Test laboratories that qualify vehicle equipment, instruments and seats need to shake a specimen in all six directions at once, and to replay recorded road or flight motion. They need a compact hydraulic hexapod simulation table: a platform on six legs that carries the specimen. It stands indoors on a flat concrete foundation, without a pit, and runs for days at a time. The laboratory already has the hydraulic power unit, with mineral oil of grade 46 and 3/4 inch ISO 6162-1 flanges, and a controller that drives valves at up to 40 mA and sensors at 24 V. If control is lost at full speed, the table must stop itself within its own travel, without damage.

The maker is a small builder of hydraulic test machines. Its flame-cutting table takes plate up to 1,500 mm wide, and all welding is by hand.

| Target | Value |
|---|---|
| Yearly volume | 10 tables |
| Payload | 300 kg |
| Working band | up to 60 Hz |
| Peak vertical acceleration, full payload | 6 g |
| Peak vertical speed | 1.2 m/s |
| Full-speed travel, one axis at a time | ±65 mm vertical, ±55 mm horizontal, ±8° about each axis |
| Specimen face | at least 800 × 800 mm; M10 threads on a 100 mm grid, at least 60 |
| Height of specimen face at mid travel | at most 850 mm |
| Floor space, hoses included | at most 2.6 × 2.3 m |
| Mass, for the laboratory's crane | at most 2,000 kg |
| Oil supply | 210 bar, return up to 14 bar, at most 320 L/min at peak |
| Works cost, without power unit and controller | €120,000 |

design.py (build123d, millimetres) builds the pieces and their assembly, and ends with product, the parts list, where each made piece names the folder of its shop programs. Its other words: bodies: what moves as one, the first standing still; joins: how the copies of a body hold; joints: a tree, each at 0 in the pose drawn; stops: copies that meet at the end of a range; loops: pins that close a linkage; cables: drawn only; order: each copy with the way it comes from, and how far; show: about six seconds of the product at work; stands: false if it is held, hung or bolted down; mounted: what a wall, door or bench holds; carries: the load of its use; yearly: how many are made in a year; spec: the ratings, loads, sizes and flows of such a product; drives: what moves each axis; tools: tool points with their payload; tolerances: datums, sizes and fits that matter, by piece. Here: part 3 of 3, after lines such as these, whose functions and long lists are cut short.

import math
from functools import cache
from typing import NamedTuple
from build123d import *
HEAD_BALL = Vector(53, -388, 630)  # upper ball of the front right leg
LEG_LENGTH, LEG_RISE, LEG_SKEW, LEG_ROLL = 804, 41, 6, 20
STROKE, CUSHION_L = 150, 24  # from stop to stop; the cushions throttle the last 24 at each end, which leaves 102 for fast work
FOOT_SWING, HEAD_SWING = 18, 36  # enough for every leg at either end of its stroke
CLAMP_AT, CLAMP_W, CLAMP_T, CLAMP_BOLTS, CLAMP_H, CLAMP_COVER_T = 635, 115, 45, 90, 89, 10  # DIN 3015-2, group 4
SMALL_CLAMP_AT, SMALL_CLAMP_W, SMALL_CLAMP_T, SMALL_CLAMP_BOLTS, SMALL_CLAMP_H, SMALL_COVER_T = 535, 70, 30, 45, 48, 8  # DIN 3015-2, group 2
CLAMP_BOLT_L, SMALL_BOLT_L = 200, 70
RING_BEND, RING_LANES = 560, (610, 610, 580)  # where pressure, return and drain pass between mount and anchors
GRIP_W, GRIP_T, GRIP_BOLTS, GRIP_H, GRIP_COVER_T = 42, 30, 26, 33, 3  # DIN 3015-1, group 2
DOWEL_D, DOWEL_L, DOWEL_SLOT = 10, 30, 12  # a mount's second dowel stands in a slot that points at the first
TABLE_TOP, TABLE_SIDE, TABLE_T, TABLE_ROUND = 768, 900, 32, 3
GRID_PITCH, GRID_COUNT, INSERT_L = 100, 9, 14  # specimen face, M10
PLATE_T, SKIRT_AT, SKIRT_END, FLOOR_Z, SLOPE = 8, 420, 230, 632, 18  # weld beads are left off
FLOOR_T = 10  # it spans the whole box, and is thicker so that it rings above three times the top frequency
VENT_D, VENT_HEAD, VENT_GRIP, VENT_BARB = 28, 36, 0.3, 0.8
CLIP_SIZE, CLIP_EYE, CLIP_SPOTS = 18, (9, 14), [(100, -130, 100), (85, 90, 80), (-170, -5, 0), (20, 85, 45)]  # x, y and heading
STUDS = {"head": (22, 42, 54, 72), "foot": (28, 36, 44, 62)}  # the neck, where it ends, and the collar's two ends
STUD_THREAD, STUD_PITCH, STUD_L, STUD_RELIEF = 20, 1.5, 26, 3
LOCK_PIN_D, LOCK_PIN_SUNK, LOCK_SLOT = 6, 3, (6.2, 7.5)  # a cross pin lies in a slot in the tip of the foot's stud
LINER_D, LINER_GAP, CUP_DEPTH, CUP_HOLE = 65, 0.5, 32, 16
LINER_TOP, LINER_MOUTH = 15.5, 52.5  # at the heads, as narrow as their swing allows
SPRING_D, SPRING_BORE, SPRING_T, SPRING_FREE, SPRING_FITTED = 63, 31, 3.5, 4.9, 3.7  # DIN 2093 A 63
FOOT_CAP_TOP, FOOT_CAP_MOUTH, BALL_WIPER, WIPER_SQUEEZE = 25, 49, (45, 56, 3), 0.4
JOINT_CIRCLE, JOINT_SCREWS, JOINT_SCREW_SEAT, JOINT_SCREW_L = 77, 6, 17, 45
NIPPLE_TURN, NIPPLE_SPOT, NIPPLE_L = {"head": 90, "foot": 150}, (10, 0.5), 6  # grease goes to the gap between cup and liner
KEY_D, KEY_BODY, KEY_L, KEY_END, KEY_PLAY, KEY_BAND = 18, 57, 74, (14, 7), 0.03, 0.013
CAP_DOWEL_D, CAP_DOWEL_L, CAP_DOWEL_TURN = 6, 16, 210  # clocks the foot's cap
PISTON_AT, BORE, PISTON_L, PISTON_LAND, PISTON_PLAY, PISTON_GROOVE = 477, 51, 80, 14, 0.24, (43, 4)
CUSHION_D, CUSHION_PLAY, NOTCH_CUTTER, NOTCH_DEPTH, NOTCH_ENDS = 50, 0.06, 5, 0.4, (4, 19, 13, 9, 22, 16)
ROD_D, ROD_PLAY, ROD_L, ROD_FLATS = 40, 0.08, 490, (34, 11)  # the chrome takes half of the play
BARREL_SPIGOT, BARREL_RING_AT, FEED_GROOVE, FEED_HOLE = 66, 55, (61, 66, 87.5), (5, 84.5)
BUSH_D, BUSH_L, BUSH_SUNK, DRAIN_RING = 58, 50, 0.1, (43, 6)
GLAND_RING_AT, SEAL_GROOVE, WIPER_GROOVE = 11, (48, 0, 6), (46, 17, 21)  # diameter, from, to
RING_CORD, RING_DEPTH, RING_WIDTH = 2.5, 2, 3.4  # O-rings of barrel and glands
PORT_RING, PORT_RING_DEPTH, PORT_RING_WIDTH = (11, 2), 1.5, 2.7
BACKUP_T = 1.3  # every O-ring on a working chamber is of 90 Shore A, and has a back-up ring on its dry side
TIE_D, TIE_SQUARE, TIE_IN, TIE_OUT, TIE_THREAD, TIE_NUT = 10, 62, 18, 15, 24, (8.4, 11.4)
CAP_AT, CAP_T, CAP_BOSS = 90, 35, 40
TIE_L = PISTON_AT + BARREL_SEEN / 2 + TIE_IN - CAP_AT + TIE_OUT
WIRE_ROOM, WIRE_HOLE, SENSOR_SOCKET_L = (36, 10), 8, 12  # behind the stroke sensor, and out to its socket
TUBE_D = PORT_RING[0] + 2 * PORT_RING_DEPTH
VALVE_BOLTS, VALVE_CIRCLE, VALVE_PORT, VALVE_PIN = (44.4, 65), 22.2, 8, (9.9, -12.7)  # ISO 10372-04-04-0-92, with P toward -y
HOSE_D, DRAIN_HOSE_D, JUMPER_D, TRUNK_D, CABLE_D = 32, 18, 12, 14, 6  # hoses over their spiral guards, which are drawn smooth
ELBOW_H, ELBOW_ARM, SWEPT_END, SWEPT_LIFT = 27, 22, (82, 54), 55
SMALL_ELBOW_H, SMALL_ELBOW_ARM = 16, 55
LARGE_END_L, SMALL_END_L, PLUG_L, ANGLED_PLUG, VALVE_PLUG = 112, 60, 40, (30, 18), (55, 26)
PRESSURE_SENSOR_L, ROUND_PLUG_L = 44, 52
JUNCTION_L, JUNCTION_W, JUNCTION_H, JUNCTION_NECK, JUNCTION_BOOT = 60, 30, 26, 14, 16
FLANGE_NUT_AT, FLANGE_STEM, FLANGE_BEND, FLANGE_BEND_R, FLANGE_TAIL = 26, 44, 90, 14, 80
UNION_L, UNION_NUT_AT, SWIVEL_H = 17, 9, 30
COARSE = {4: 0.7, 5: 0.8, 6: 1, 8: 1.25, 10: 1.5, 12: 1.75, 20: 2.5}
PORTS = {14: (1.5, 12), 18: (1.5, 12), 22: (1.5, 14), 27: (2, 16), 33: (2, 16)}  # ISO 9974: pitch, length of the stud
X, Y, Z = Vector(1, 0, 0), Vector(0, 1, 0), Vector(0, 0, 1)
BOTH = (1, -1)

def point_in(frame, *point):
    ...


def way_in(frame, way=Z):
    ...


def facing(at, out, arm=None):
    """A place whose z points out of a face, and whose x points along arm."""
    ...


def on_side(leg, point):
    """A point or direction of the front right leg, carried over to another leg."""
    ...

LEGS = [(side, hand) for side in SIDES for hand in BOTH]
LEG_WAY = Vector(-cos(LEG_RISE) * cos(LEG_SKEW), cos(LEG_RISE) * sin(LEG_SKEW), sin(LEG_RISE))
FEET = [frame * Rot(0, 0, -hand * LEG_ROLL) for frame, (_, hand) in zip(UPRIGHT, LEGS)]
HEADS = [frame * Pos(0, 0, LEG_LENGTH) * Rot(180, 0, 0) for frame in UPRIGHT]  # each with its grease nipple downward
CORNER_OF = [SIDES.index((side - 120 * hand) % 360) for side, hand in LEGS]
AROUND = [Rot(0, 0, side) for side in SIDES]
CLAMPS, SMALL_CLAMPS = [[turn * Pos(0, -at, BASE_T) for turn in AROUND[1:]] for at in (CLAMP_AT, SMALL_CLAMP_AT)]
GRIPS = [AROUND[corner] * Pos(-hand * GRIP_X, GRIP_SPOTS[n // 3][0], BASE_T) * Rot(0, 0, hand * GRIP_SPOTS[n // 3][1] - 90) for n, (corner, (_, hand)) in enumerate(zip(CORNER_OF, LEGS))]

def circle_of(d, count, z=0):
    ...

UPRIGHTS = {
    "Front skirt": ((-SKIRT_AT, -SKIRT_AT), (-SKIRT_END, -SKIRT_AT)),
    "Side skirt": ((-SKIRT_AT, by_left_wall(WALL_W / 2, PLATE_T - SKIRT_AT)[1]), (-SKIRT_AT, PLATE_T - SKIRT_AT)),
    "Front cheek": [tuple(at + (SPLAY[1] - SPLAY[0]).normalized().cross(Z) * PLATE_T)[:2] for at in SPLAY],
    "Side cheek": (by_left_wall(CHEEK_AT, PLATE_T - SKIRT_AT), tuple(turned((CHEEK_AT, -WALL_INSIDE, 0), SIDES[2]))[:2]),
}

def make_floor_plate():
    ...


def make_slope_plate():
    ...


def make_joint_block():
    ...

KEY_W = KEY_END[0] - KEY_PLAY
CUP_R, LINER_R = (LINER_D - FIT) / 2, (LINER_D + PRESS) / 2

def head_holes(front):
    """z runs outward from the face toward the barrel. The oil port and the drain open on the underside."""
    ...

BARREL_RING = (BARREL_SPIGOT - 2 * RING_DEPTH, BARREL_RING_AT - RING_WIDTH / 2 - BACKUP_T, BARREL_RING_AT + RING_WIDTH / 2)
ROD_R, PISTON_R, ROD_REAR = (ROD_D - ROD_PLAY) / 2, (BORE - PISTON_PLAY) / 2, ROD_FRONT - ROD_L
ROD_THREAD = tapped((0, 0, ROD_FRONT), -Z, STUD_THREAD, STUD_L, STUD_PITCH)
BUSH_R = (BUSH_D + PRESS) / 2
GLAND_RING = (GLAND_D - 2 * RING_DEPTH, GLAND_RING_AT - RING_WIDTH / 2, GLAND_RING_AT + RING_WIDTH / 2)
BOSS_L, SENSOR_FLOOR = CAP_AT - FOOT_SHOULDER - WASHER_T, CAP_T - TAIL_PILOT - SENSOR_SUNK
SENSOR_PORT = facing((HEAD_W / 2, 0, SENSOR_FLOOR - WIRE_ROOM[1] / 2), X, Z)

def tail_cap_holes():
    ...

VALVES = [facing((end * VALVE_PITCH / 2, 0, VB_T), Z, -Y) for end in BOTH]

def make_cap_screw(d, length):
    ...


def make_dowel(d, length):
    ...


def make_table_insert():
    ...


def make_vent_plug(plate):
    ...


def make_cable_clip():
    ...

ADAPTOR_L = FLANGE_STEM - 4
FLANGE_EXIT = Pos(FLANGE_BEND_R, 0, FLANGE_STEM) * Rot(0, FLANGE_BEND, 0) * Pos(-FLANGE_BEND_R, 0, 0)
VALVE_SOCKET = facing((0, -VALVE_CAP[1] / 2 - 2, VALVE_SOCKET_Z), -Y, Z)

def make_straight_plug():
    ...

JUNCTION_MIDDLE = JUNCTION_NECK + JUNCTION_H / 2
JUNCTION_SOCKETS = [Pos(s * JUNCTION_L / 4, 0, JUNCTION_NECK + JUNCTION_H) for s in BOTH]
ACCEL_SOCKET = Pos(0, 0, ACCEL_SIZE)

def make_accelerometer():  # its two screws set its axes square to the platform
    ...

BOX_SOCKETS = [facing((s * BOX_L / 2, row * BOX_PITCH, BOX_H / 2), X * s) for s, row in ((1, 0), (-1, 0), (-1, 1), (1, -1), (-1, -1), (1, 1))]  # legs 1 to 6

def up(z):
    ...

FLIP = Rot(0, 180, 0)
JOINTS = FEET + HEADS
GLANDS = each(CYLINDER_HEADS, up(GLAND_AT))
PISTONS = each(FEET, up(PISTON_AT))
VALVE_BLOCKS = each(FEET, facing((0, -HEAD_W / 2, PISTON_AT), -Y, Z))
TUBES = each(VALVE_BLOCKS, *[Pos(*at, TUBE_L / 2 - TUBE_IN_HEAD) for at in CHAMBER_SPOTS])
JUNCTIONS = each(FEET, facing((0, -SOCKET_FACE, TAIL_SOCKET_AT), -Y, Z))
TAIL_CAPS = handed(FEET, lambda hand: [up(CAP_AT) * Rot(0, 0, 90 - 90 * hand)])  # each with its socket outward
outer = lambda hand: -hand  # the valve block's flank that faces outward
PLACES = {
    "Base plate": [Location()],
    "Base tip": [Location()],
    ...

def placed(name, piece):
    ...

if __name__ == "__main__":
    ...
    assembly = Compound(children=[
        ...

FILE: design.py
        *placed("Floor plate", make_floor_plate()),  # Floor plate
        *placed("Slope plate", make_slope_plate()),  # Slope plate
        *placed("Vent plug", make_vent_plug(PLATE_T)),  # Vent plug
        *placed("Floor plug", make_vent_plug(FLOOR_T)),  # Floor plug
        *placed("Cable clip", make_cable_clip()),  # Cable clip
        *placed("Table insert", make_table_insert()),  # Table insert
        *placed("Joint block", make_joint_block()),  # Joint block
        *placed("Block dowel", make_dowel(DOWEL_D, DOWEL_L)),  # Block dowel
        *placed("Block top screw", make_cap_screw(12, 40)),  # Block top screw
        *placed("Block front screw", make_cap_screw(12, 100)),  # Block front screw
        *placed("Accelerometer", make_accelerometer()),  # Accelerometer
        *placed("Accelerometer screw", make_cap_screw(4, 12)),  # Accelerometer screw
        *placed("Accelerometer plug", make_straight_plug()),  # Accelerometer plug
    ])


# ================================================================ product
CYLINDERS = [f"cylinder {n + 1}" for n in range(6)]
RODS = [f"rod {n + 1}" for n in range(6)]
KEYS = [f"key {n + 1}" for n in range(6)]
DARK, BLACK, YELLOW, BRIGHT = "#45484a paint", "#26272a paint", "#e6d80c paint", "zinc steel"


def copies(name, unit=0, units=1):
    """The copies of a piece that belong to one of so many like units."""
    count = len(PLACES[name]) // units
    return [f"{name}-{unit * count + k + 1}" for k in range(count)]


def place_of(copy):
    name, _, number = copy.rpartition("-")
    return PLACES[name][int(number) - 1]


def thread(male, d, pitch, start, end):
    return {"male": male, "d": d, "pitch": pitch, "from": start, "to": end}


def stud(d, pitch=None, length=None):
    pitch, length = (pitch, length) if pitch else PORTS[d]
    return thread(True, d, pitch, (0, 0, 0), (0, 0, -length))


def threads_of(holes):
    return [thread(False, h.thread, h.pitch, h.at, h.at + h.way * h.thread_depth) for h in holes if h.thread]


def socket(at, d=12, pitch=1):
    return thread(False, d, pitch, at.position, point_in(at, 0, 0, -9))


def made(name, material, finish, **more):
    return {name: {"folder": name.lower().replace(" ", "_"), "material": material, "finish": finish, **more}}


def bought(names, what, finish, material=None, **more):
    return {name: {"bought": what, "finish": finish, **({"material": material} if material else {}), **more} for name in names}


STEEL, S355, ALLOY, ALUMINIUM = "steel C45", "structural steel S355", "alloy steel 42CrMo4", "aluminium 6061-T6"
SENSOR = "magnetostrictive linear position sensor (encoder), 165 mm range, 24 V, with ring magnet and spacer"
STUD_THREADS = {kind: [thread(True, STUD_THREAD, STUD_PITCH, (0, 0, shoulder + STUD_L), (0, 0, shoulder + STUD_RELIEF))] for kind, (*_, shoulder) in STUDS.items()}
PIECES = {
    **made("Base plate", S355, DARK),
    **made("Base tip", S355, DARK),
    **made("Joint mount", STEEL, "#4c4c54 paint"),
    **made("Corner manifold", S355, "nickel"),
    **made("Joint cap", STEEL, "nickel"),
    **made("Foot cap", STEEL, "nickel"),
    **made("Joint shim", "stainless steel 430", "stainless steel"),
    **made("Ball cup", "phosphor bronze", "bronze"),
    **made("Ball liner", "phosphor bronze", "bronze"),
    **made("Foot liner", "phosphor bronze", "bronze"),
    **made("Cross key", "phosphor bronze", "bronze"),
    **made("Ball stud", ALLOY, "steel", threads=STUD_THREADS["head"]),
    **made("Foot stud", ALLOY, "steel", threads=STUD_THREADS["foot"]),
    **made("Timing washer", ALLOY, "steel"),
    **made("Front head", STEEL, BLACK, threads=threads_of(head_holes(front=True))),
    **made("Rear head", STEEL, BLACK),
    **made("Rod bush", "phosphor bronze", "bronze"),
    **made("Gland", STEEL, "blackened steel"),
    **made("Cylinder barrel", ALLOY, BLACK),
    **made("Piston rod", "stainless steel 420", "chrome", threads=threads_of([ROD_THREAD])),
    **made("Tail tube", S355, BLACK),
    **made("Tail cap", STEEL, BLACK, threads=threads_of(tail_cap_holes())),
    **made("Tie rod", ALLOY, "blackened steel", threads=[thread(True, TIE_D, COARSE[TIE_D], (0, 0, a), (0, 0, b)) for a, b in ((0, TIE_THREAD), (TIE_L, TIE_L - TIE_THREAD))]),
    **made("Valve block", "aluminium 7075-T6", BLACK),
    **made("Transfer tube", STEEL, "steel"),
    **made("Joint block", "aluminium 7075-T6", YELLOW),
    **{k: v for name in ("Top plate", "Wall plate", "Rear plate", "Floor plate", "Slope plate", *UPRIGHTS) for k, v in made(name, ALUMINIUM, YELLOW).items()},
    **bought(["Mount screw", "Block top screw"], "ISO4762 M12x40", "blackened steel"),

    **bought(["Block front screw"], "ISO4762 M12x100", BRIGHT),
    **bought(["Long manifold screw"], "ISO4762 M10x150", "blackened steel"),
    **bought(["Short manifold screw"], "ISO4762 M10x70", "blackened steel"),
    **bought(["Blind flange screw"], "ISO4762 M10x40", "blackened steel"),
    **bought(["Flange screw"], "ISO4762 M10x30", "blackened steel"),
    **bought(["Valve screw"], "ISO4762 M8x40", "blackened steel"),
    **bought(["Valve block screw"], "ISO4762 M8x35", "blackened steel"),
    **bought(["Joint screw"], f"ISO4762 M6x{JOINT_SCREW_L}", "blackened steel"),
    **bought(["Trunk clamp screw"], "ISO4762 M6x45", "blackened steel"),
    **bought(["Box screw"], "ISO4762 M6x20", "blackened steel"),
    **bought(["Gland screw", "Accelerometer screw"], "ISO4762 M4x12", BRIGHT),
    **bought(["Junction screw"], "ISO4762 M4x45", "blackened steel"),
    **bought(["Sensor screw"], "ISO4026 M5x20", "blackened steel"),
    **bought(["Clamp bolt"], f"ISO4762 M12x{CLAMP_BOLT_L}", "blackened steel"),
    **bought(["Small clamp bolt"], f"ISO4017 M10x{SMALL_BOLT_L}", BRIGHT),
    **bought(["Tie nut"], "full-height lock nut ISO 7040 M10, class 10", "blackened steel", "steel", threads=[thread(False, TIE_D, COARSE[TIE_D], (0, 0, 0), (0, 0, TIE_NUT[1]))]),
    **bought(["Mount dowel", "Block dowel"], f"ISO2338 {DOWEL_D}x{DOWEL_L}", "steel"),
    **bought(["Cap dowel"], f"ISO2338 {CAP_DOWEL_D}x{CAP_DOWEL_L}", "steel"),
    **bought(["Lock pin"], f"ISO2338 {LOCK_PIN_D}x{CAP_BOSS}", "steel"),
    **bought(["Disc spring"], f"disc spring DIN 2093 A {SPRING_D}, {SPRING_D}x{SPRING_BORE}x{SPRING_T}, free height {SPRING_FREE}, 17 kN at {SPRING_FITTED}", "blackened steel", "spring steel"),
    **bought(["Grease nipple"], "flush grease nipple DIN 3405 A M6", BRIGHT, "steel", threads=[stud(6, 1, NIPPLE_L)]),
    **bought(["Anchor stud"], "foundation anchor M20 10.9 with nut and washer", "blackened steel", "steel"),
    **bought(["Lifting eye"], "lifting eye bolt DIN 580 M20", BRIGHT, "steel", threads=[stud(20, 2.5, 30)]),
    **bought(["Table insert"], "key-locking thread insert M10, outside M14x1.5", "stainless steel", "stainless steel 303", threads=[stud(14, 1.5, INSERT_L), thread(False, 10, 1.5, (0, 0, 0), (0, 0, -INSERT_L))]),
    **bought(["Vent plug"], f"push-in blanking plug {VENT_D}", "black rubber", "rubber NBR"),
    **bought(["Floor plug"], f"push-in blanking plug {VENT_D}, for plate of {FLOOR_T}", "black rubber", "rubber NBR"),
    **bought(["Cable clip"], "bonded cable clip for 6 mm", "black plastic", "PA6"),
    **bought(["Gland O-ring"], f"ORING {GLAND_RING[0]}x{RING_CORD}", "black rubber", "rubber NBR"),
    **bought(["Barrel O-ring"], f"ORING {BARREL_RING[0]}x{RING_CORD}", "black rubber", "rubber NBR"),  # 90 Shore A
    **bought(["Drain O-ring", "Tube O-ring"], f"ORING {PORT_RING[0]}x{PORT_RING[1]}", "black rubber", "rubber NBR"),  # 90 Shore A
    **bought(["Barrel back-up ring"], f"back-up ring {BARREL_RING[0]}x{BARREL_SPIGOT}x{BACKUP_T}, 90 Shore A", "black rubber", "rubber NBR"),
    **bought(["Tube back-up ring"], f"back-up ring {PORT_RING[0]}x{TUBE_D:g}x{BACKUP_T}, 90 Shore A", "black rubber", "rubber NBR"),
    **bought(["Rod seal"], f"low-friction rod seal {ROD_D}x{SEAL_GROOVE[0]}x5.6", "black rubber", "rubber NBR"),
    **bought(["Rod wiper"], f"rod wiper {ROD_D}x{WIPER_GROOVE[0]}x3.8", "black rubber", "rubber NBR"),
    **bought(["Ball wiper"], "flat sealing ring {}x{}x{}".format(*BALL_WIPER), "black rubber", "rubber NBR"),
    **bought(["Piston seal"], f"PTFE-faced piston seal {BORE}x{PISTON_GROOVE[0]}x3.8", "black rubber", "rubber NBR"),  # PTFE ring and its O-ring as one of rubber
    **bought(["Gallery plug"], "screw plug DIN 908 M33x2 with seal", BRIGHT, "steel", threads=[stud(33)]),
    **bought(["Gauge plug", "Flank plug"], "screw plug DIN 908 M22x1.5 with seal", BRIGHT, "steel", threads=[stud(22)]),
    **bought(["Feed plug"], "screw plug DIN 908 M18x1.5 with seal", BRIGHT, "steel", threads=[stud(18)]),
    **bought(["Drain plug", "Leak plug"], "screw plug DIN 908 M14x1.5 with seal", BRIGHT, "steel", threads=[stud(14)]),
    **bought(["Large hose end"], "swivel hose fitting DN16, stud M27x2 with seal, 350 bar", BRIGHT, "steel", threads=[stud(27)]),
    **bought(["Small hose end"], "hose fitting DN8, stud M14x1.5 with seal", BRIGHT, "steel", threads=[stud(14)]),
    **bought(["Drain elbow"], "adjustable elbow hose fitting DN8, stud M14x1.5 with seal", BRIGHT, "steel", threads=[stud(14)]),
    **bought(["Ring drain union"], "straight union 8L, stud M14x1.5 with seal", BRIGHT, "steel", threads=[stud(14), thread(True, 14, 1.5, (0, 0, UNION_L), (0, 0, UNION_NUT_AT - 2))]),
    **bought(["Ring drain elbow"], "90 degree hose fitting DN8, swivel nut M14x1.5", BRIGHT, "steel", threads=[thread(False, 14, 1.5, (0, 0, UNION_NUT_AT), (0, 0, UNION_L))]),
    **bought(["Relief valve"], "preset direct-acting relief cartridge 240 bar, 60 L/min, stud M18x1.5 with seals", "blackened steel", "steel", threads=[stud(18)]),
    **bought(["Hose elbow"], "adjustable elbow fitting 16S, stud M22x1.5 with seal, 400 bar", BRIGHT, "steel", threads=[stud(22), thread(True, 24, 1.5, (ELBOW_ARM + 10, 0, ELBOW_H), (ELBOW_ARM - 4, 0, ELBOW_H))]),
    **bought(["Swept hose end"], "90 degree hose fitting DN16, nut M24x1.5, 350 bar", BRIGHT, "steel", threads=[thread(False, 24, 1.5, (0, 0, 0), (0, 0, 10))]),
    **bought(["Blind flange"], "blind flange ISO 6162-1 3/4 inch with O-ring, 350 bar", BRIGHT, "steel"),
    **bought(["Flange adaptor"], "straight flange adaptor ISO 6162-1 3/4 inch to 20S, with O-ring, 350 bar", BRIGHT, "steel", threads=[thread(True, 30, 2, (0, 0, ADAPTOR_L), (0, 0, FLANGE_NUT_AT - 2))]),
    **bought(["Flange hose end"], "90 degree hose fitting DN19, swivel nut M30x2, 350 bar", BRIGHT, "steel", threads=[thread(False, 30, 2, (0, 0, FLANGE_NUT_AT), (0, 0, ADAPTOR_L))]),
    **bought(["Small hose clamp"], f"pipe clamp half DIN 3015-2 group 2, with insert for {DRAIN_HOSE_D}", "#3f9484 plastic", "PP"),
    **bought(["Large hose clamp"], f"pipe clamp half DIN 3015-2 group 4, with insert for {HOSE_D}", "#3f9484 plastic", "PP"),
    **bought(["Clamp cover"], "cover plate DIN 3015-2 group 4", BRIGHT, "steel"),
    **bought(["Small clamp cover"], "cover plate DIN 3015-2 group 2", BRIGHT, "steel"),
    **bought(["Trunk clamp"], f"clamp half DIN 3015-1 for {TRUNK_D}", "black plastic", "PA6"),
    **bought(["Trunk clamp cover"], "cover plate DIN 3015-1", "blackened steel", "steel"),
    **bought(["Servo valve"], "two-stage servo valve ISO 10372 size 04, 19 L/min, 315 bar, 40 mA, with its port O-rings", "aluminium", "aluminium", grams=1100,
             threads=[thread(True, 22.2, 1.27, point_in(VALVE_SOCKET, 0, 0, 8), point_in(VALVE_SOCKET, 0, 0, -2))]),
    **bought(["Valve plug"], "keyed angle plug MS3108 14S, 4 pins", "#8c8a70 paint", "aluminium", grams=60, threads=[thread(False, 22.2, 1.27, (0, 0, 0), (0, 0, 8))]),
    **bought(["Pressure sensor"], "pressure sensor 400 bar, 24 V 20 mA, stud M18x1.5 with seal", "stainless steel", "stainless steel 304", grams=110, threads=[stud(18), socket(up(PRESSURE_SENSOR_L))]),
    **bought(["Stroke sensor"], SENSOR, "stainless steel", "stainless steel 304", grams=380),
    **bought(["Position magnet"], SENSOR, "dark grey plastic", "ferrite", grams=12),
    **bought(["Sensor socket"], "keyed screw-in socket M12, 8 pins", "nickel", "brass", grams=15, threads=[stud(12, 1, 7), socket(up(SENSOR_SOCKET_L))]),
    **bought(["Harness junction"], "moulded cable junction IP67, two sockets M16, steel sleeves for two screws M4", "black plastic", "PA6", grams=120, threads=[socket(at, 16, 0.75) for at in JUNCTION_SOCKETS]),
    **bought(["Junction plug"], "keyed cable plug M16, 4 pins", "#8c8a70 paint", "aluminium", grams=35, threads=[stud(16, 0.75, 7)]),
    **bought(["Trunk plug"], "keyed cable plug M23, 26 pins", "black plastic", "zinc", grams=110, threads=[stud(23, 1, 7)]),
    **bought(["Accelerometer plug"], "keyed screened cable plug M12, 5 pins", "nickel", "zinc", grams=25, threads=[stud(12, 1, 7)]),
    **bought(["Pressure plug"], "keyed angle plug M12, 5 pins", "nickel", "zinc", grams=25, threads=[stud(12, 1, 7)]),
    **bought(["Stroke plug"], "keyed angle plug M12, 8 pins", "nickel", "zinc", grams=25, threads=[stud(12, 1, 7)]),
    **bought(["Accelerometer"], "triaxial accelerometer 50 g, 24 V 4 mA, foot for two screws M4", "stainless steel", "titanium", grams=60, threads=[socket(ACCEL_SOCKET)]),
    **bought(["Signal box"], "passive distribution box IP67, six sockets M23, 72-pin connector size 16B, steel sleeves for two screws M6", "black plastic", "PA6", grams=700, threads=[socket(at, 23) for at in BOX_SOCKETS]),
}

# ---------------------------------------------------------------- what moves as one
JOINT_HOUSING = ("Ball cup", "Disc spring", "Joint shim", "Joint screw", "Grease nipple")
IN_HEAD = ("Rod bush", "Gland", "Gland O-ring", "Rod seal", "Gland screw")
ON_ROD = ("Piston rod", "Piston seal", "Position magnet")
ON_CYLINDER = ("Foot stud", "Front head", "Rear head", "Rod wiper", "Cylinder barrel", "Barrel O-ring", "Tail tube", "Harness junction", "Junction screw", "Junction plug", "Tail cap", "Stroke sensor", "Sensor screw",
               "Timing washer", "Tie rod", "Tie nut", "Valve block", "Drain O-ring", "Valve block screw", "Feed plug", "Flank plug", "Leak plug", "Hose elbow", "Swept hose end", "Drain elbow", "Pressure sensor", "Pressure plug",
               "Servo valve", "Valve screw", "Valve plug", "Relief valve", "Sensor socket", "Stroke plug", "Lock pin", "Barrel back-up ring", "Transfer tube", "Tube O-ring", "Tube back-up ring")
WELDED = ("Wall plate", "Rear plate", *UPRIGHTS, "Slope plate", "Floor plate")
ON_PLATFORM = ("Top plate", *WELDED, "Vent plug", "Floor plug", "Cable clip", "Table insert", "Joint block", "Block dowel", "Block top screw", "Block front screw", "Ball liner", "Joint cap",
               "Accelerometer", "Accelerometer screw", "Accelerometer plug")


def all_of(names, unit=0, units=1):
    return [copy for name in names for copy in copies(name, unit, units)]


BODIES = {
    "base": ["Base plate-1"],
    **{body: all_of(ON_CYLINDER, n, 6) + all_of(IN_HEAD, n, 12) + all_of(IN_HEAD, n + 6, 12) for n, body in enumerate(CYLINDERS)},
    **{body: all_of(ON_ROD, n, 6) + copies("Ball stud", n, 6) for n, body in enumerate(RODS)},
    **{body: copies("Cross key", n, 6) for n, body in enumerate(KEYS)},
    "platform": all_of(ON_PLATFORM) + all_of(JOINT_HOUSING, 1, 2),
}

JOINS = [["Base plate-1", "Base tip-1", "weld"]]  # butt weld from both sides, ground flush; its double V is gouged by hand and drawn square
# The platform is TIG welded in a fixture that stands each plate in its place, and is stress relieved at 175 C before it is machined. No weld is dressed.
JOINS += [[copy, "Top plate-1", "weld"] for copy in all_of(WELDED[:-2])]  # K welds with a fillet of 6 on the walls, fillets of 6 on the rest
JOINS += [[copy, "Floor plate-1", "weld"] for copy in all_of(("Wall plate", "Rear plate", "Slope plate"))]
JOINS += [[copy, f"Slope plate-{k + 1}", "weld"] for k in range(2) for copy in all_of(UPRIGHTS, k, 2)]
JOINS += [[f"{a}-{k + 1}", f"{b}-{k + 1}", "weld"] for k in range(2) for a, b in (("Front skirt", "Side skirt"), ("Front skirt", "Front cheek"), ("Side skirt", "Side cheek"))]
JOINS += [[copy, f"Wall plate-{wall}", "weld"] for k, side in enumerate((3, 2)) for copy, wall in (
    (f"Front cheek-{k + 1}", 1), (f"Slope plate-{k + 1}", 1), (f"Side cheek-{k + 1}", side), (f"Slope plate-{k + 1}", side), ("Rear plate-1", side))]
JOINS += [[copy, f"Slope plate-{k + 1}", "press"] for k in range(2) for copy in copies("Vent plug", k, 2)]  # oversize rubber, with a barb behind the plate
JOINS += [[copy, "Floor plate-1", how] for name, how in (("Floor plug", "press"), ("Cable clip", "glue")) for copy in copies(name)]
JOINS += [[bush, head, "press"] for bush, head in zip(copies("Rod bush"), all_of(("Front head", "Rear head")))]
JOINS += [[liner, cap, "press"] for liner, cap in zip(all_of(("Foot liner", "Ball liner")), all_of(("Foot cap", "Joint cap")))]
JOINS += [[pin, cap, "press"] for pin, cap in zip(copies("Lock pin"), copies("Tail cap"))]
JOINS += [[dowel, f"Joint mount-{corner + 1}", "press"] for dowel, corner in zip(copies("Cap dowel"), CORNER_OF)]
JOINS += [[magnet, rod, "glue"] for magnet, rod in zip(copies("Position magnet"), copies("Piston rod"))]
JOINS += [[dowel, "Base plate-1" if k else "Base tip-1", "press"] for k in range(3) for dowel in copies("Mount dowel", k, 3)]
JOINS += [[dowel, f"Joint block-{k + 1}", "press"] for k in range(3) for dowel in copies("Block dowel", k, 3)]

# Each foot has two axes through its ball's centre: the key swings in the cap's slots, and the ball turns on the key.
SWING = [-FOOT_SWING, FOOT_SWING]
AXES = [joint for n, foot in enumerate(FEET) for joint in (
    {"name": f"foot {n + 1} tilt", "type": "hinge", "on": "base", "moves": KEYS[n], "at": foot.position, "axis": way_in(foot, X), "range": SWING},
    {"name": f"foot {n + 1} lean", "type": "hinge", "on": KEYS[n], "moves": CYLINDERS[n], "at": foot.position, "axis": way_in(foot, Y), "range": SWING},
    {"name": f"leg {n + 1}", "type": "slide", "on": CYLINDERS[n], "moves": RODS[n], "at": PISTONS[n].position, "axis": way_in(foot), "range": [-STROKE / 2, STROKE / 2]})]
AXES += [{"name": "head 1", "type": "ball", "on": RODS[0], "moves": "platform", "at": HEAD_BALL, "axis": LEG_WAY, "range": [-HEAD_SWING, HEAD_SWING]}]


# ---------------------------------------------------------------- hoses and cables
def run(d, finish, start, via, end):
    """A hose or cable that leaves one fitting, passes the points in via and enters another. start and end: body, the place of the mouth.
    Where via has a place instead of a point, it runs along that place's z."""
    points = [start[1].position, *[at.position if isinstance(at, Location) else Vector(at) for _, at in via], end[1].position]
    smooth = [((b - a) / (b - a).dot(b - a) + (c - b) / (c - b).dot(c - b)).normalized() for a, b, c in zip(points, points[1:], points[2:])]
    onward = [way_in(at) if isinstance(at, Location) else way for (_, at), way in zip(via, smooth)]
    bodies = [start[0], *[body for body, _ in via], end[0]]
    return {"d": d, "finish": finish, "through": [list(stop) for stop in zip(bodies, points, [way_in(start[1]), *onward, way_in(end[1], -Z)])]}


def mouth(copy, length):
    return place_of(copy) * up(length)


def side_mouth(copy, reach, height):
    return place_of(copy) * facing((reach, 0, height), X)


# Points on the way of the front right leg's hoses and cables; "leg" marks those that go with the cylinder.
# Pressure and return are compact hose to ISO 18752, DN16, 350 bar, with a least radius of 100; their free lengths are 720 and 870. Left to take their own
# shape they keep a radius of 190 over the fast stroke, and of 175 with any of the legs at their stops. The drains are textile hose, with a least radius of 40.
PRESSURE_ARCH = [("base", (795, -765, 325)), ("base", (715, -780, 360)), ("leg", (510, -715, 370)), ("leg", (435, -645, 330))]
RETURN_ARCH = [("base", (810, -580, 415)), ("base", (755, -600, 460)), ("leg", (470, -650, 480)), ("leg", (375, -630, 440))]
DRAIN_ARCH = [("base", (845, -530, 280)), ("base", (740, -570, 280)), ("leg", (620, -595, 200)), ("leg", (515, -545, 180))]
# The trunks are drag-chain cable, with a least radius of 105 where they flex and 56 where they lie still. The inner and the outer loop have 425 and 450
# from boot to clamp, and keep a radius of 110 in every pose
TRUNK_LOOPS = [[("leg", (535, -410, 140)), ("base", (635, -285, 65)), ("base", (635, -235, 60))], [("leg", (570, -410, 125)), ("base", (675, -320, 75)), ("base", (685, -245, 65))]]
# In a leg's own frame:
VALVE_LOOPS = [[(-15, -290, 400), (-15, -250, 290), (-5, -190, 220)], [(20, -280, 305), (25, -225, 230), (12, -175, 185)]]
PRESSURE_LOOPS = [[(15, -185, 630), (60, -265, 500), (90, -265, 340), (55, -170, 290), (15, -95, 300)], [(-10, -210, 265), (-70, -145, 240), (-30, -75, 300)]]
STROKE_LOOP = [(66, -22, 178), (42, -52, 210)]  # on a right leg
DOWN_THE_LEG = [(-70, -10, 520), (-65, -10, 400), (-75, -60, 305), (-20, -55, 296)]
# In the frame of the whole:
UNDER_FLOOR = [([1, 2], [(95, 150, 570)]), ([], [(95, 200, 595)]), ([3, 4], [(72, 140, 570)])]  # the clips that a cable passes, then free points
SLACK_LOOP = [(85, 185, 380), (100, 255, 335), (140, 335, 440)]
TRUNK_WAYS = [
    [(440, 0, 49), (310, 110, 49), (140, 150, 52)],
    [(-465, 15, 49), (-385, 100, 54)],
    [(-220, 445, 49), (-350, 340, 50), (-355, 205, 57)],
    [(370, -395, 52), (370, -350, 49), (450, -265, 49), (495, -230, 49), (360, 15, 49), (155, 110, 52)],
    [(-365, -375, 52), (-370, -345, 49), (-450, -270, 49), (-470, -255, 49), (-405, -15, 49), (-355, 65, 55)],
    [(135, 425, 49), (85, 295, 49), (20, 200, 54)],
]


def carried(n, points):
    return [(CYLINDERS[n] if body == "leg" else body, on_side(n, at)) for body, at in points]


def front_boot(n, k):
    """Where one of five leads enters a leg's junction."""
    return JUNCTIONS[n] * facing((JUNCTION_L / 2 + JUNCTION_BOOT, 0, JUNCTION_MIDDLE), X, Z) * Pos(circle_of(12, 5)[k])


def leg_lines(n):
    body, of_leg = CYLINDERS[n], lambda name: copies(name, n, 6)
    drains = [(body, side_mouth(copy, SMALL_ELBOW_ARM, SMALL_ELBOW_H)) for copy in of_leg("Drain elbow")]
    lines = [run(HOSE_D, "black rubber", ("base", mouth(low, LARGE_END_L)), carried(n, arch), (body, side_mouth(high, *SWEPT_END)))
             for low, high, arch in zip(of_leg("Large hose end"), of_leg("Swept hose end"), (PRESSURE_ARCH, RETURN_ARCH))]
    lines += [run(DRAIN_HOSE_D, "black rubber", ("base", mouth(of_leg("Small hose end")[0], SMALL_END_L)), carried(n, DRAIN_ARCH), drains[0])]
    lines += [run(JUMPER_D, "black rubber", drains[1], [], drains[2])]  # outside the block, as no drill reaches from head to head
    on_leg = lambda points: [(body, point_in(FEET[n], *at)) for at in points]
    lines += [run(CABLE_D, "light grey plastic", (body, side_mouth(plug, *VALVE_PLUG)), on_leg(loop), (body, mouth(other, ROUND_PLUG_L))) for plug, other, loop in zip(of_leg("Valve plug"), of_leg("Junction plug"), VALVE_LOOPS)]
    lines += [run(CABLE_D, "light grey plastic", (body, side_mouth(plug, *ANGLED_PLUG)), on_leg(loop), (body, front_boot(n, k))) for k, (plug, loop) in enumerate(zip(of_leg("Pressure plug"), PRESSURE_LOOPS))]
    hand, behind = LEGS[n][1], TAIL_CAPS[n] * facing((-WIRE_ROOM[1], 0, SENSOR_FLOOR), X - Z)
    lines += [run(2, "black plastic", (body, behind), [], (body, TAIL_CAPS[n] * SENSOR_PORT * up(-7) * FLIP))]
    flank = JUNCTIONS[n] * facing((0, outer(hand) * JUNCTION_W / 2, JUNCTION_MIDDLE), Y * outer(hand))
    lines += [run(CABLE_D, "black plastic", (body, side_mouth(of_leg("Stroke plug")[0], *ANGLED_PLUG)), on_leg([(hand * x, y, z) for x, y, z in STROKE_LOOP]), (body, flank))]
    rear_boot = JUNCTIONS[n] * facing((-JUNCTION_L / 2 - JUNCTION_BOOT, 0, JUNCTION_MIDDLE), -X)
    on_base = [("base", at) for at in [GRIPS[n] * facing((s * GRIP_T / 2, 0, GRIP_H / 2), X) for s in (-1, 1)] + TRUNK_WAYS[n]]
    return lines + [run(TRUNK_D, "black plastic", (body, rear_boot), carried(n, TRUNK_LOOPS[n // 3]) + on_base, ("base", mouth(f"Trunk plug-{n + 1}", ROUND_PLUG_L)))]


def accelerometer_line(k):
    """Under the platform's floor, through a hanging loop to the third leg, and down its inner flank. Its ties are left off"""
    clips, free = UNDER_FLOOR[k]
    under = [point_in(place_of(f"Cable clip-{clip}"), along, 0, CLIP_EYE[1]) for clip in clips for along in (-8, 8)] + free
    way = [(CYLINDERS[2], Vector(at) + X * (1 - k) * 2 * CABLE_D) for at in SLACK_LOOP]
    way += [(CYLINDERS[2], point_in(FEET[2], *at) + Z * (k - 1) * (CABLE_D + 1)) for at in DOWN_THE_LEG]
    return run(CABLE_D, "black plastic", ("platform", mouth(f"Accelerometer plug-{k + 1}", PLUG_L)), [("platform", at) for at in under] + way, (CYLINDERS[2], front_boot(2, k + 2)))


def ring_lines(k):
    """Pressure, return and drain along one rear side, through their clamps."""
    ends = [[place_of(copy) * FLANGE_EXIT * up(FLANGE_TAIL) for copy in copies("Flange hose end", 2 * k + end, 4)] + [side_mouth(f"Ring drain elbow-{2 * k + end + 1}", SMALL_ELBOW_ARM, SWIVEL_H)] for end in range(2)]
    bores = [CLAMPS[k] * up(1.5 * CLAMP_H), CLAMPS[k] * up(CLAMP_H / 2), SMALL_CLAMPS[k] * up(SMALL_CLAMP_H / 2)]
    lines = []
    for d, start, end, bore, lane in zip((HOSE_D, HOSE_D, DRAIN_HOSE_D), *ends, bores, RING_LANES):
        level = (start.position.Z + bore.position.Z) / 2
        first, last = [point_in(AROUND[k + 1], s * BOTH[k] * RING_BEND, -lane, level) for s in BOTH]
        clamped = [bore * facing(X * s * BOTH[k] * CLAMP_T, X * -BOTH[k]) for s in BOTH]
        lines.append(run(d, "black rubber", ("base", start), [("base", at) for at in (first, *clamped, last)], ("base", end)))
    return lines


# Oil: 210 bar and 280 L/min at peak; return 14 bar, drain 3.5 bar. The power unit, with its filters and accumulators, is connected to both front flanks
# in place of the blind flanges and drain plugs. Ring hoses DN19 join the three manifolds, and hoses DN16 feed each valve block: 48 L/min at 1 m/s.
# relieve either chamber into the other at 240 bar.
# Valve rail: the controller's six drivers, +-15 V, +-40 mA a valve. Each servo valve has its own cable of 4 x 0.5 mm2 to its leg's junction.
# Sensor rail: the controller's 24 V, 1.5 A. Stroke sensors take 100 mA each, pressure sensors 20 mA and accelerometers 3 x 4 mA, each on its own
# screened cable to a junction; a stroke sensor's has six cores of 0.25 mm2, two for its supply and four for clock and data, on an M12 of 8 pins.
# One trunk a leg runs to the signal box: 8 cores for the valves, 2 for the supply, 2 for pressure, 4 for
# the stroke and, on the third leg, 10 for acceleration. The box joins each valve's two coils, and its 72 pins lead to the controller's drivers and inputs.
# Stop: the button and its two-channel relay are at the controller, and dump the pressure at the power unit. There are no brakes and no fans.
CABLES = [line for n in range(6) for line in leg_lines(n)] + ring_lines(0) + ring_lines(1) + [accelerometer_line(k) for k in range(3)]


# ---------------------------------------------------------------- order of assembly
# Cap screws are 12.9. Every screw, stud, tie rod and sensor on the legs, the joints and the platform goes in with medium thread lock.
# Preloads, which keep each joint shut at the cushions' peak of 35 kN: ball studs 70 kN (250 N m), tie rods 25 kN each (38 N m), joint screws 12 kN each (13 N m),
# which also hold down the disc spring, mount screws 45 kN each (95 N m), block screws 25 kN each (50 N m).
def put(names, travel, way=Z):
    """Steps that bring copies in, each along a direction of its own place; those that come the same way share a step."""
    steps = {}
    for copy in names:
        steps.setdefault(tuple(round(v, 6) + 0 for v in way_in(place_of(copy), way)), []).append(copy)
    return [{"put": group, "from": direction, "travel": travel} for direction, group in steps.items()]


def built(name, first, steps, way=None, travel=0, **more):
    """A group that is built aside on its first copy, and then brought in."""
    arrival = {"from": way, "travel": travel} if way else {}
    return [{"group": name, "steps": [{"put": [first]}, *steps]}, {"put": [f"@{name}"], **arrival, **more}]


def joint_steps(k):
    """The cap, with its liner pressed in, goes over the stud; its screws then draw the disc spring down."""
    of, own, axis = lambda name: copies(name, k, 12), lambda name: copies(name, k % 6, 6), way_in(JOINTS[k])
    steps = put(of("Joint shim"), 30) + put(of("Disc spring"), 30) + put(of("Ball cup"), 25, -Z)
    if k < 6:
        steps += put(own("Cap dowel"), 15) + built(f"foot stud {k + 1}", own("Foot stud")[0], put(own("Cross key"), KEY_L), axis, 45)
        steps += built(f"cap {k + 1}", own("Foot cap")[0], put(own("Ball wiper"), 45, -Z) + put(own("Foot liner"), 40, -Z), axis, 110)
    else:
        steps += put(own("Ball stud"), 45) + built(f"cap {k + 1}", own("Joint cap")[0], put(own("Ball liner"), 40, -Z), axis, 120)
    return steps + put(of("Joint screw"), 50) + put(of("Grease nipple"), 8)


def head_steps(k):
    of = lambda name: copies(name, k, 12)
    seals = [*put(of("Gland O-ring"), 20, -Z), *put(of("Rod seal"), 15, -Z), *put(copies("Rod wiper", k, 6) if k < 6 else [], 12)]
    return [*put(of("Rod bush"), 95, -Z), *built(f"gland {k + 1}", of("Gland")[0], seals, way_in(GLANDS[k]), 40), *put(of("Gland screw"), 25)]


def tube_steps(k):
    rings = put(copies("Tube back-up ring", k, 12), 10) + put(copies("Tube O-ring", k, 12), 10)
    return built(f"tube {k + 1}", f"Transfer tube-{k + 1}", rings, way_in(TUBES[k]), 15)


def leg_steps(n):
    """The actuator is built on the bench. Hung from the crane, it is turned on to the foot's stud, which is held by its hexagon; then the two are pinned."""
    of, axis = lambda name: copies(name, n, 6), way_in(FEET[n])
    one = lambda name: of(name)[0]
    fittings = put(of("Relief valve"), 45) + [step for name in ("Feed plug", "Flank plug", "Leak plug", "Pressure sensor", "Drain elbow", "Hose elbow", "Swept hose end", "Pressure plug") for step in put(of(name), 18)]
    steps = [
        *head_steps(n + 6),
        *built(f"barrel {n + 1}", one("Cylinder barrel"), put(of("Barrel back-up ring"), 50) + put(of("Barrel O-ring"), 50), axis, 60),
        *built(f"piston {n + 1}", one("Piston rod"), [*put(of("Piston seal"), 270), *put(of("Position magnet"), 12)], axis, 345),
        *built(f"front end {n + 1}", one("Front head"), head_steps(n), axis, 220),
        *built(f"tail {n + 1}", one("Tail tube"), put(of("Harness junction"), 16) + put(of("Junction screw"), 48) + put(of("Junction plug"), 12), -axis, 75),
        *built(f"tail end {n + 1}", one("Tail cap"), put(of("Stroke sensor"), 25) + put(of("Sensor screw"), 24) + put(of("Sensor socket"), 10) + put(of("Stroke plug"), 10), -axis, 245),
        *put(of("Tie rod"), TIE_L, -Z), *put(of("Tie nut"), 20),
        *[step for k in (2 * n, 2 * n + 1) for step in tube_steps(k)],
        *built(f"valve block {n + 1}", one("Valve block"), put(of("Drain O-ring"), 5), way_in(VALVE_BLOCKS[n]), 25), *put(of("Valve block screw"), 40),
        *fittings,
    ]
    for k in (2 * n + 1, 2 * n):
        steps += built(f"valve {k + 1}", f"Servo valve-{k + 1}", put([f"Valve plug-{k + 1}"], 12), way_in(VALVE_BLOCKS[n]), 80) + put(copies("Valve screw", k, 12), 45)
    return [*put(of("Timing washer"), 30), *built(f"actuator {n + 1}", one("Rear head"), steps, axis, 30), *put(of("Lock pin"), 70)]


def platform_steps():
    steps = [{"put": [copy], "from": -Z, "travel": 150} for copy in all_of(WELDED)]
    steps += put(all_of(("Vent plug", "Floor plug", "Cable clip")), 15) + put(copies("Table insert"), 20)
    for k in range(3):
        steps += built(f"block {k + 1}", f"Joint block-{k + 1}", put(copies("Block dowel", k, 3), 20), -Z, 150)
    steps += put(copies("Block top screw"), 45) + put(copies("Block front screw"), 105)
    steps += [step for k in range(6, 12) for step in joint_steps(k)]
    return steps + put(copies("Accelerometer"), 16) + put(copies("Accelerometer screw"), 16) + put(copies("Accelerometer plug"), 12)


ORDER = [{"put": ["Base plate-1"]}, *put(["Base tip-1"], 50, Y)]
for name, travel in (("Lifting eye", 40), ("Anchor stud", 50), ("Mount dowel", 20), ("Joint mount", 30), ("Mount screw", 110), ("Corner manifold", 30), ("Long manifold screw", 160),
                     ("Short manifold screw", 100), ("Gallery plug", 22), ("Gauge plug", 20), ("Drain plug", 18), ("Ring drain union", 18), ("Small hose end", 18), ("Large hose end", 22)):
    ORDER += put(copies(name), travel)
ORDER += put(copies("Blind flange")[::2], 26) + put(copies("Blind flange")[1::2], 26) + put(copies("Blind flange screw"), 42)
ORDER += put(copies("Flange adaptor")[::2], 26) + put(copies("Flange adaptor")[1::2], 26) + put(copies("Flange screw"), 45)
ORDER += put(copies("Ring drain elbow"), 12) + put(copies("Flange hose end")[1::2], 18) + put(copies("Flange hose end")[::2], 18)
for name, halves in (("Small hose clamp", 2), ("Large hose clamp", 4), ("Trunk clamp", 2)):
    ORDER += [{"put": copies(name)[k::halves], "from": Z, "travel": 20} for k in range(halves)]
ORDER += put(copies("Trunk clamp cover"), 20) + put(copies("Trunk clamp screw"), 50) + put(copies("Small clamp cover"), 20) + put(copies("Small clamp bolt"), 80)
ORDER += put(copies("Clamp cover"), 20) + put(copies("Clamp bolt"), 210) + put(copies("Signal box"), 20) + put(copies("Box screw"), 40) + put(copies("Trunk plug"), 12)
ORDER += [step for k in range(6) for step in joint_steps(k)] + [step for n in range(6) for step in leg_steps(n)]
# The platform comes down with the rods drawn in; each rod is then run out and its stud screwed home.
ORDER += built("table", "Top plate-1", platform_steps(), Z, 200, aside={copy: way_in(FEET[n]) * -70 for n in range(6) for copy in all_of(ON_ROD, n, 6)})


# ---------------------------------------------------------------- the table at work
def pose(shift=(0, 0, 0), turn=(0, 0, 0), seconds=0.6):
    """The six strokes that shift the platform and turn it about the middle of its top face."""
    move = Pos(shift) * up(TABLE_TOP) * Rot(*turn) * up(-TABLE_TOP)
    strokes = {f"leg {n + 1}": round(((move * HEADS[n]).position - FEET[n].position).length - LEG_LENGTH, 1) for n in range(6)}
    return {"move": strokes, "seconds": seconds}


SUPPLY, RETURN, RELIEF, CUSHION = 210, 14, 250, 700  # bar; the last two are peaks, behind the relief valves and in the cushions
STALL = round(SUPPLY * 0.1 * math.pi / 4 * (BORE**2 - (2 * ROD_R) ** 2), -2)  # newtons


def flow(bar, start, end, bore):
    return {"of": "oil", "bar": bar, "in": start, "out": end, "bore": bore}


P_PORT, T_PORT, FRONT_PORT, REAR_PORT = [point_in(VALVE_BLOCKS[0] * VALVES[0], x * VALVE_CIRCLE / 2, y * VALVE_CIRCLE / 2, 5) for x, y in ((0, -1), (0, 1), (1, 0), (-1, 0))]
FRONT_CHAMBER, REAR_CHAMBER = [point_in(PISTONS[0], (BORE + ROD_D) / 4, 0, s * BARREL_RING_AT) for s in BOTH]
FLOWS = [
    flow(SUPPLY, mouth("Flange adaptor-1", 5).position, mouth("Large hose end-5", LARGE_END_L - 5).position, 12),
    flow(RETURN, mouth("Flange adaptor-2", 5).position, mouth("Large hose end-6", LARGE_END_L - 5).position, 12),
    flow(SUPPLY, mouth("Hose elbow-1", 5).position, P_PORT, 6),
    flow(RETURN, T_PORT, mouth("Hose elbow-2", 5).position, 6),
    flow(SUPPLY, FRONT_PORT, FRONT_CHAMBER, 6),
    flow(SUPPLY, REAR_PORT, REAR_CHAMBER, 6),
]


def held(*features):
    return {"general": "ISO 2768-mK", "features": list(features)}


CAP_BORE, LINER_SKIN = [{"at": [r, 0, LINER_TOP / 2], "size": size} for r, size in ((LINER_D / 2, "H7"), (LINER_R, "js6"))]
TOLERANCES = {
    "Rod bush": held({"at": [BUSH_R, 0, BUSH_L / 2], "size": "js6"}, {"at": [ROD_D / 2, 0, (CUSHION_L + BUSH_L) / 2], "size": "H7", "ra": 0.8}, {"at": [CUSHION_D / 2, 0, CUSHION_L - 1], "size": "H7"}),
    "Joint cap": held(CAP_BORE),
    "Foot cap": held(CAP_BORE, *[{"at": [s * KEY_END[0] / 2, end * (KEY_L / 2 - 1), 0], "place": KEY_BAND} for s in BOTH for end in BOTH]),
    "Ball liner": held(LINER_SKIN),
    "Foot liner": held(LINER_SKIN),
    "Cross key": held(*[{"at": [s * KEY_W / 2, 0, end * (KEY_L / 2 - 1)], "place": KEY_BAND} for s in BOTH for end in BOTH]),
    "together": [["Top plate", "Joint block"]],
}

product = {
    "name": "Hydraulic hexapod simulation table",
    "yearly": 10,
    "pieces": PIECES,
    "bodies": BODIES,
    "joins": JOINS,
    "joints": AXES,
    # the other five heads are like the first, and have its range
    "loops": [{"between": [RODS[n], "platform"], "type": "ball", "at": HEADS[n].position, "axis": way_in(FEET[n])} for n in range(1, 6)],
    "stops": [{"joint": f"leg {n + 1}", "at": s * STROKE / 2, "between": [f"Piston rod-{n + 1}", f"Rod bush-{n + first}"]} for n in range(6) for s, first in zip(BOTH, (1, 7))],
    "drives": [{"joint": f"leg {n + 1}", "by": [f"Cylinder barrel-{n + 1}", f"Piston rod-{n + 1}"], "rated": round(STALL * 2 / 3), "peak": STALL, "speed": 1000} for n in range(6)],
    "tools": [{"on": "Top plate-1", "at": [0, 0, TABLE_TOP], "payload_kg": 300}],
    "carries": [{"on": ["Top plate-1"], "newtons": 2950}],
    "tolerances": TOLERANCES,
    "cables": CABLES,
    "order": ORDER,
    "show": [pose((0, 0, 72)), pose((0, 0, -80), seconds=0.8), pose((65, 0, 0)), pose((0, 70, 0)), pose(turn=(7, 0, 0)), pose(turn=(0, 8, 0)), pose(turn=(0, 0, 8)), pose(turn=(0, 0, -8), seconds=0.8), pose()],
    "stands": False,
    "mounted": ["Base plate-1", "Base tip-1", *copies("Anchor stud")],
    "spec": {
        "grams": 1500000,
        "loads": [{"in": copy, "bar": bar} for names, bar in ((["Corner manifold"], SUPPLY), (["Cylinder barrel", "Valve block"], RELIEF), (["Front head", "Rear head"], CUSHION)) for copy in all_of(names)],
        "flows": FLOWS,
    },
}
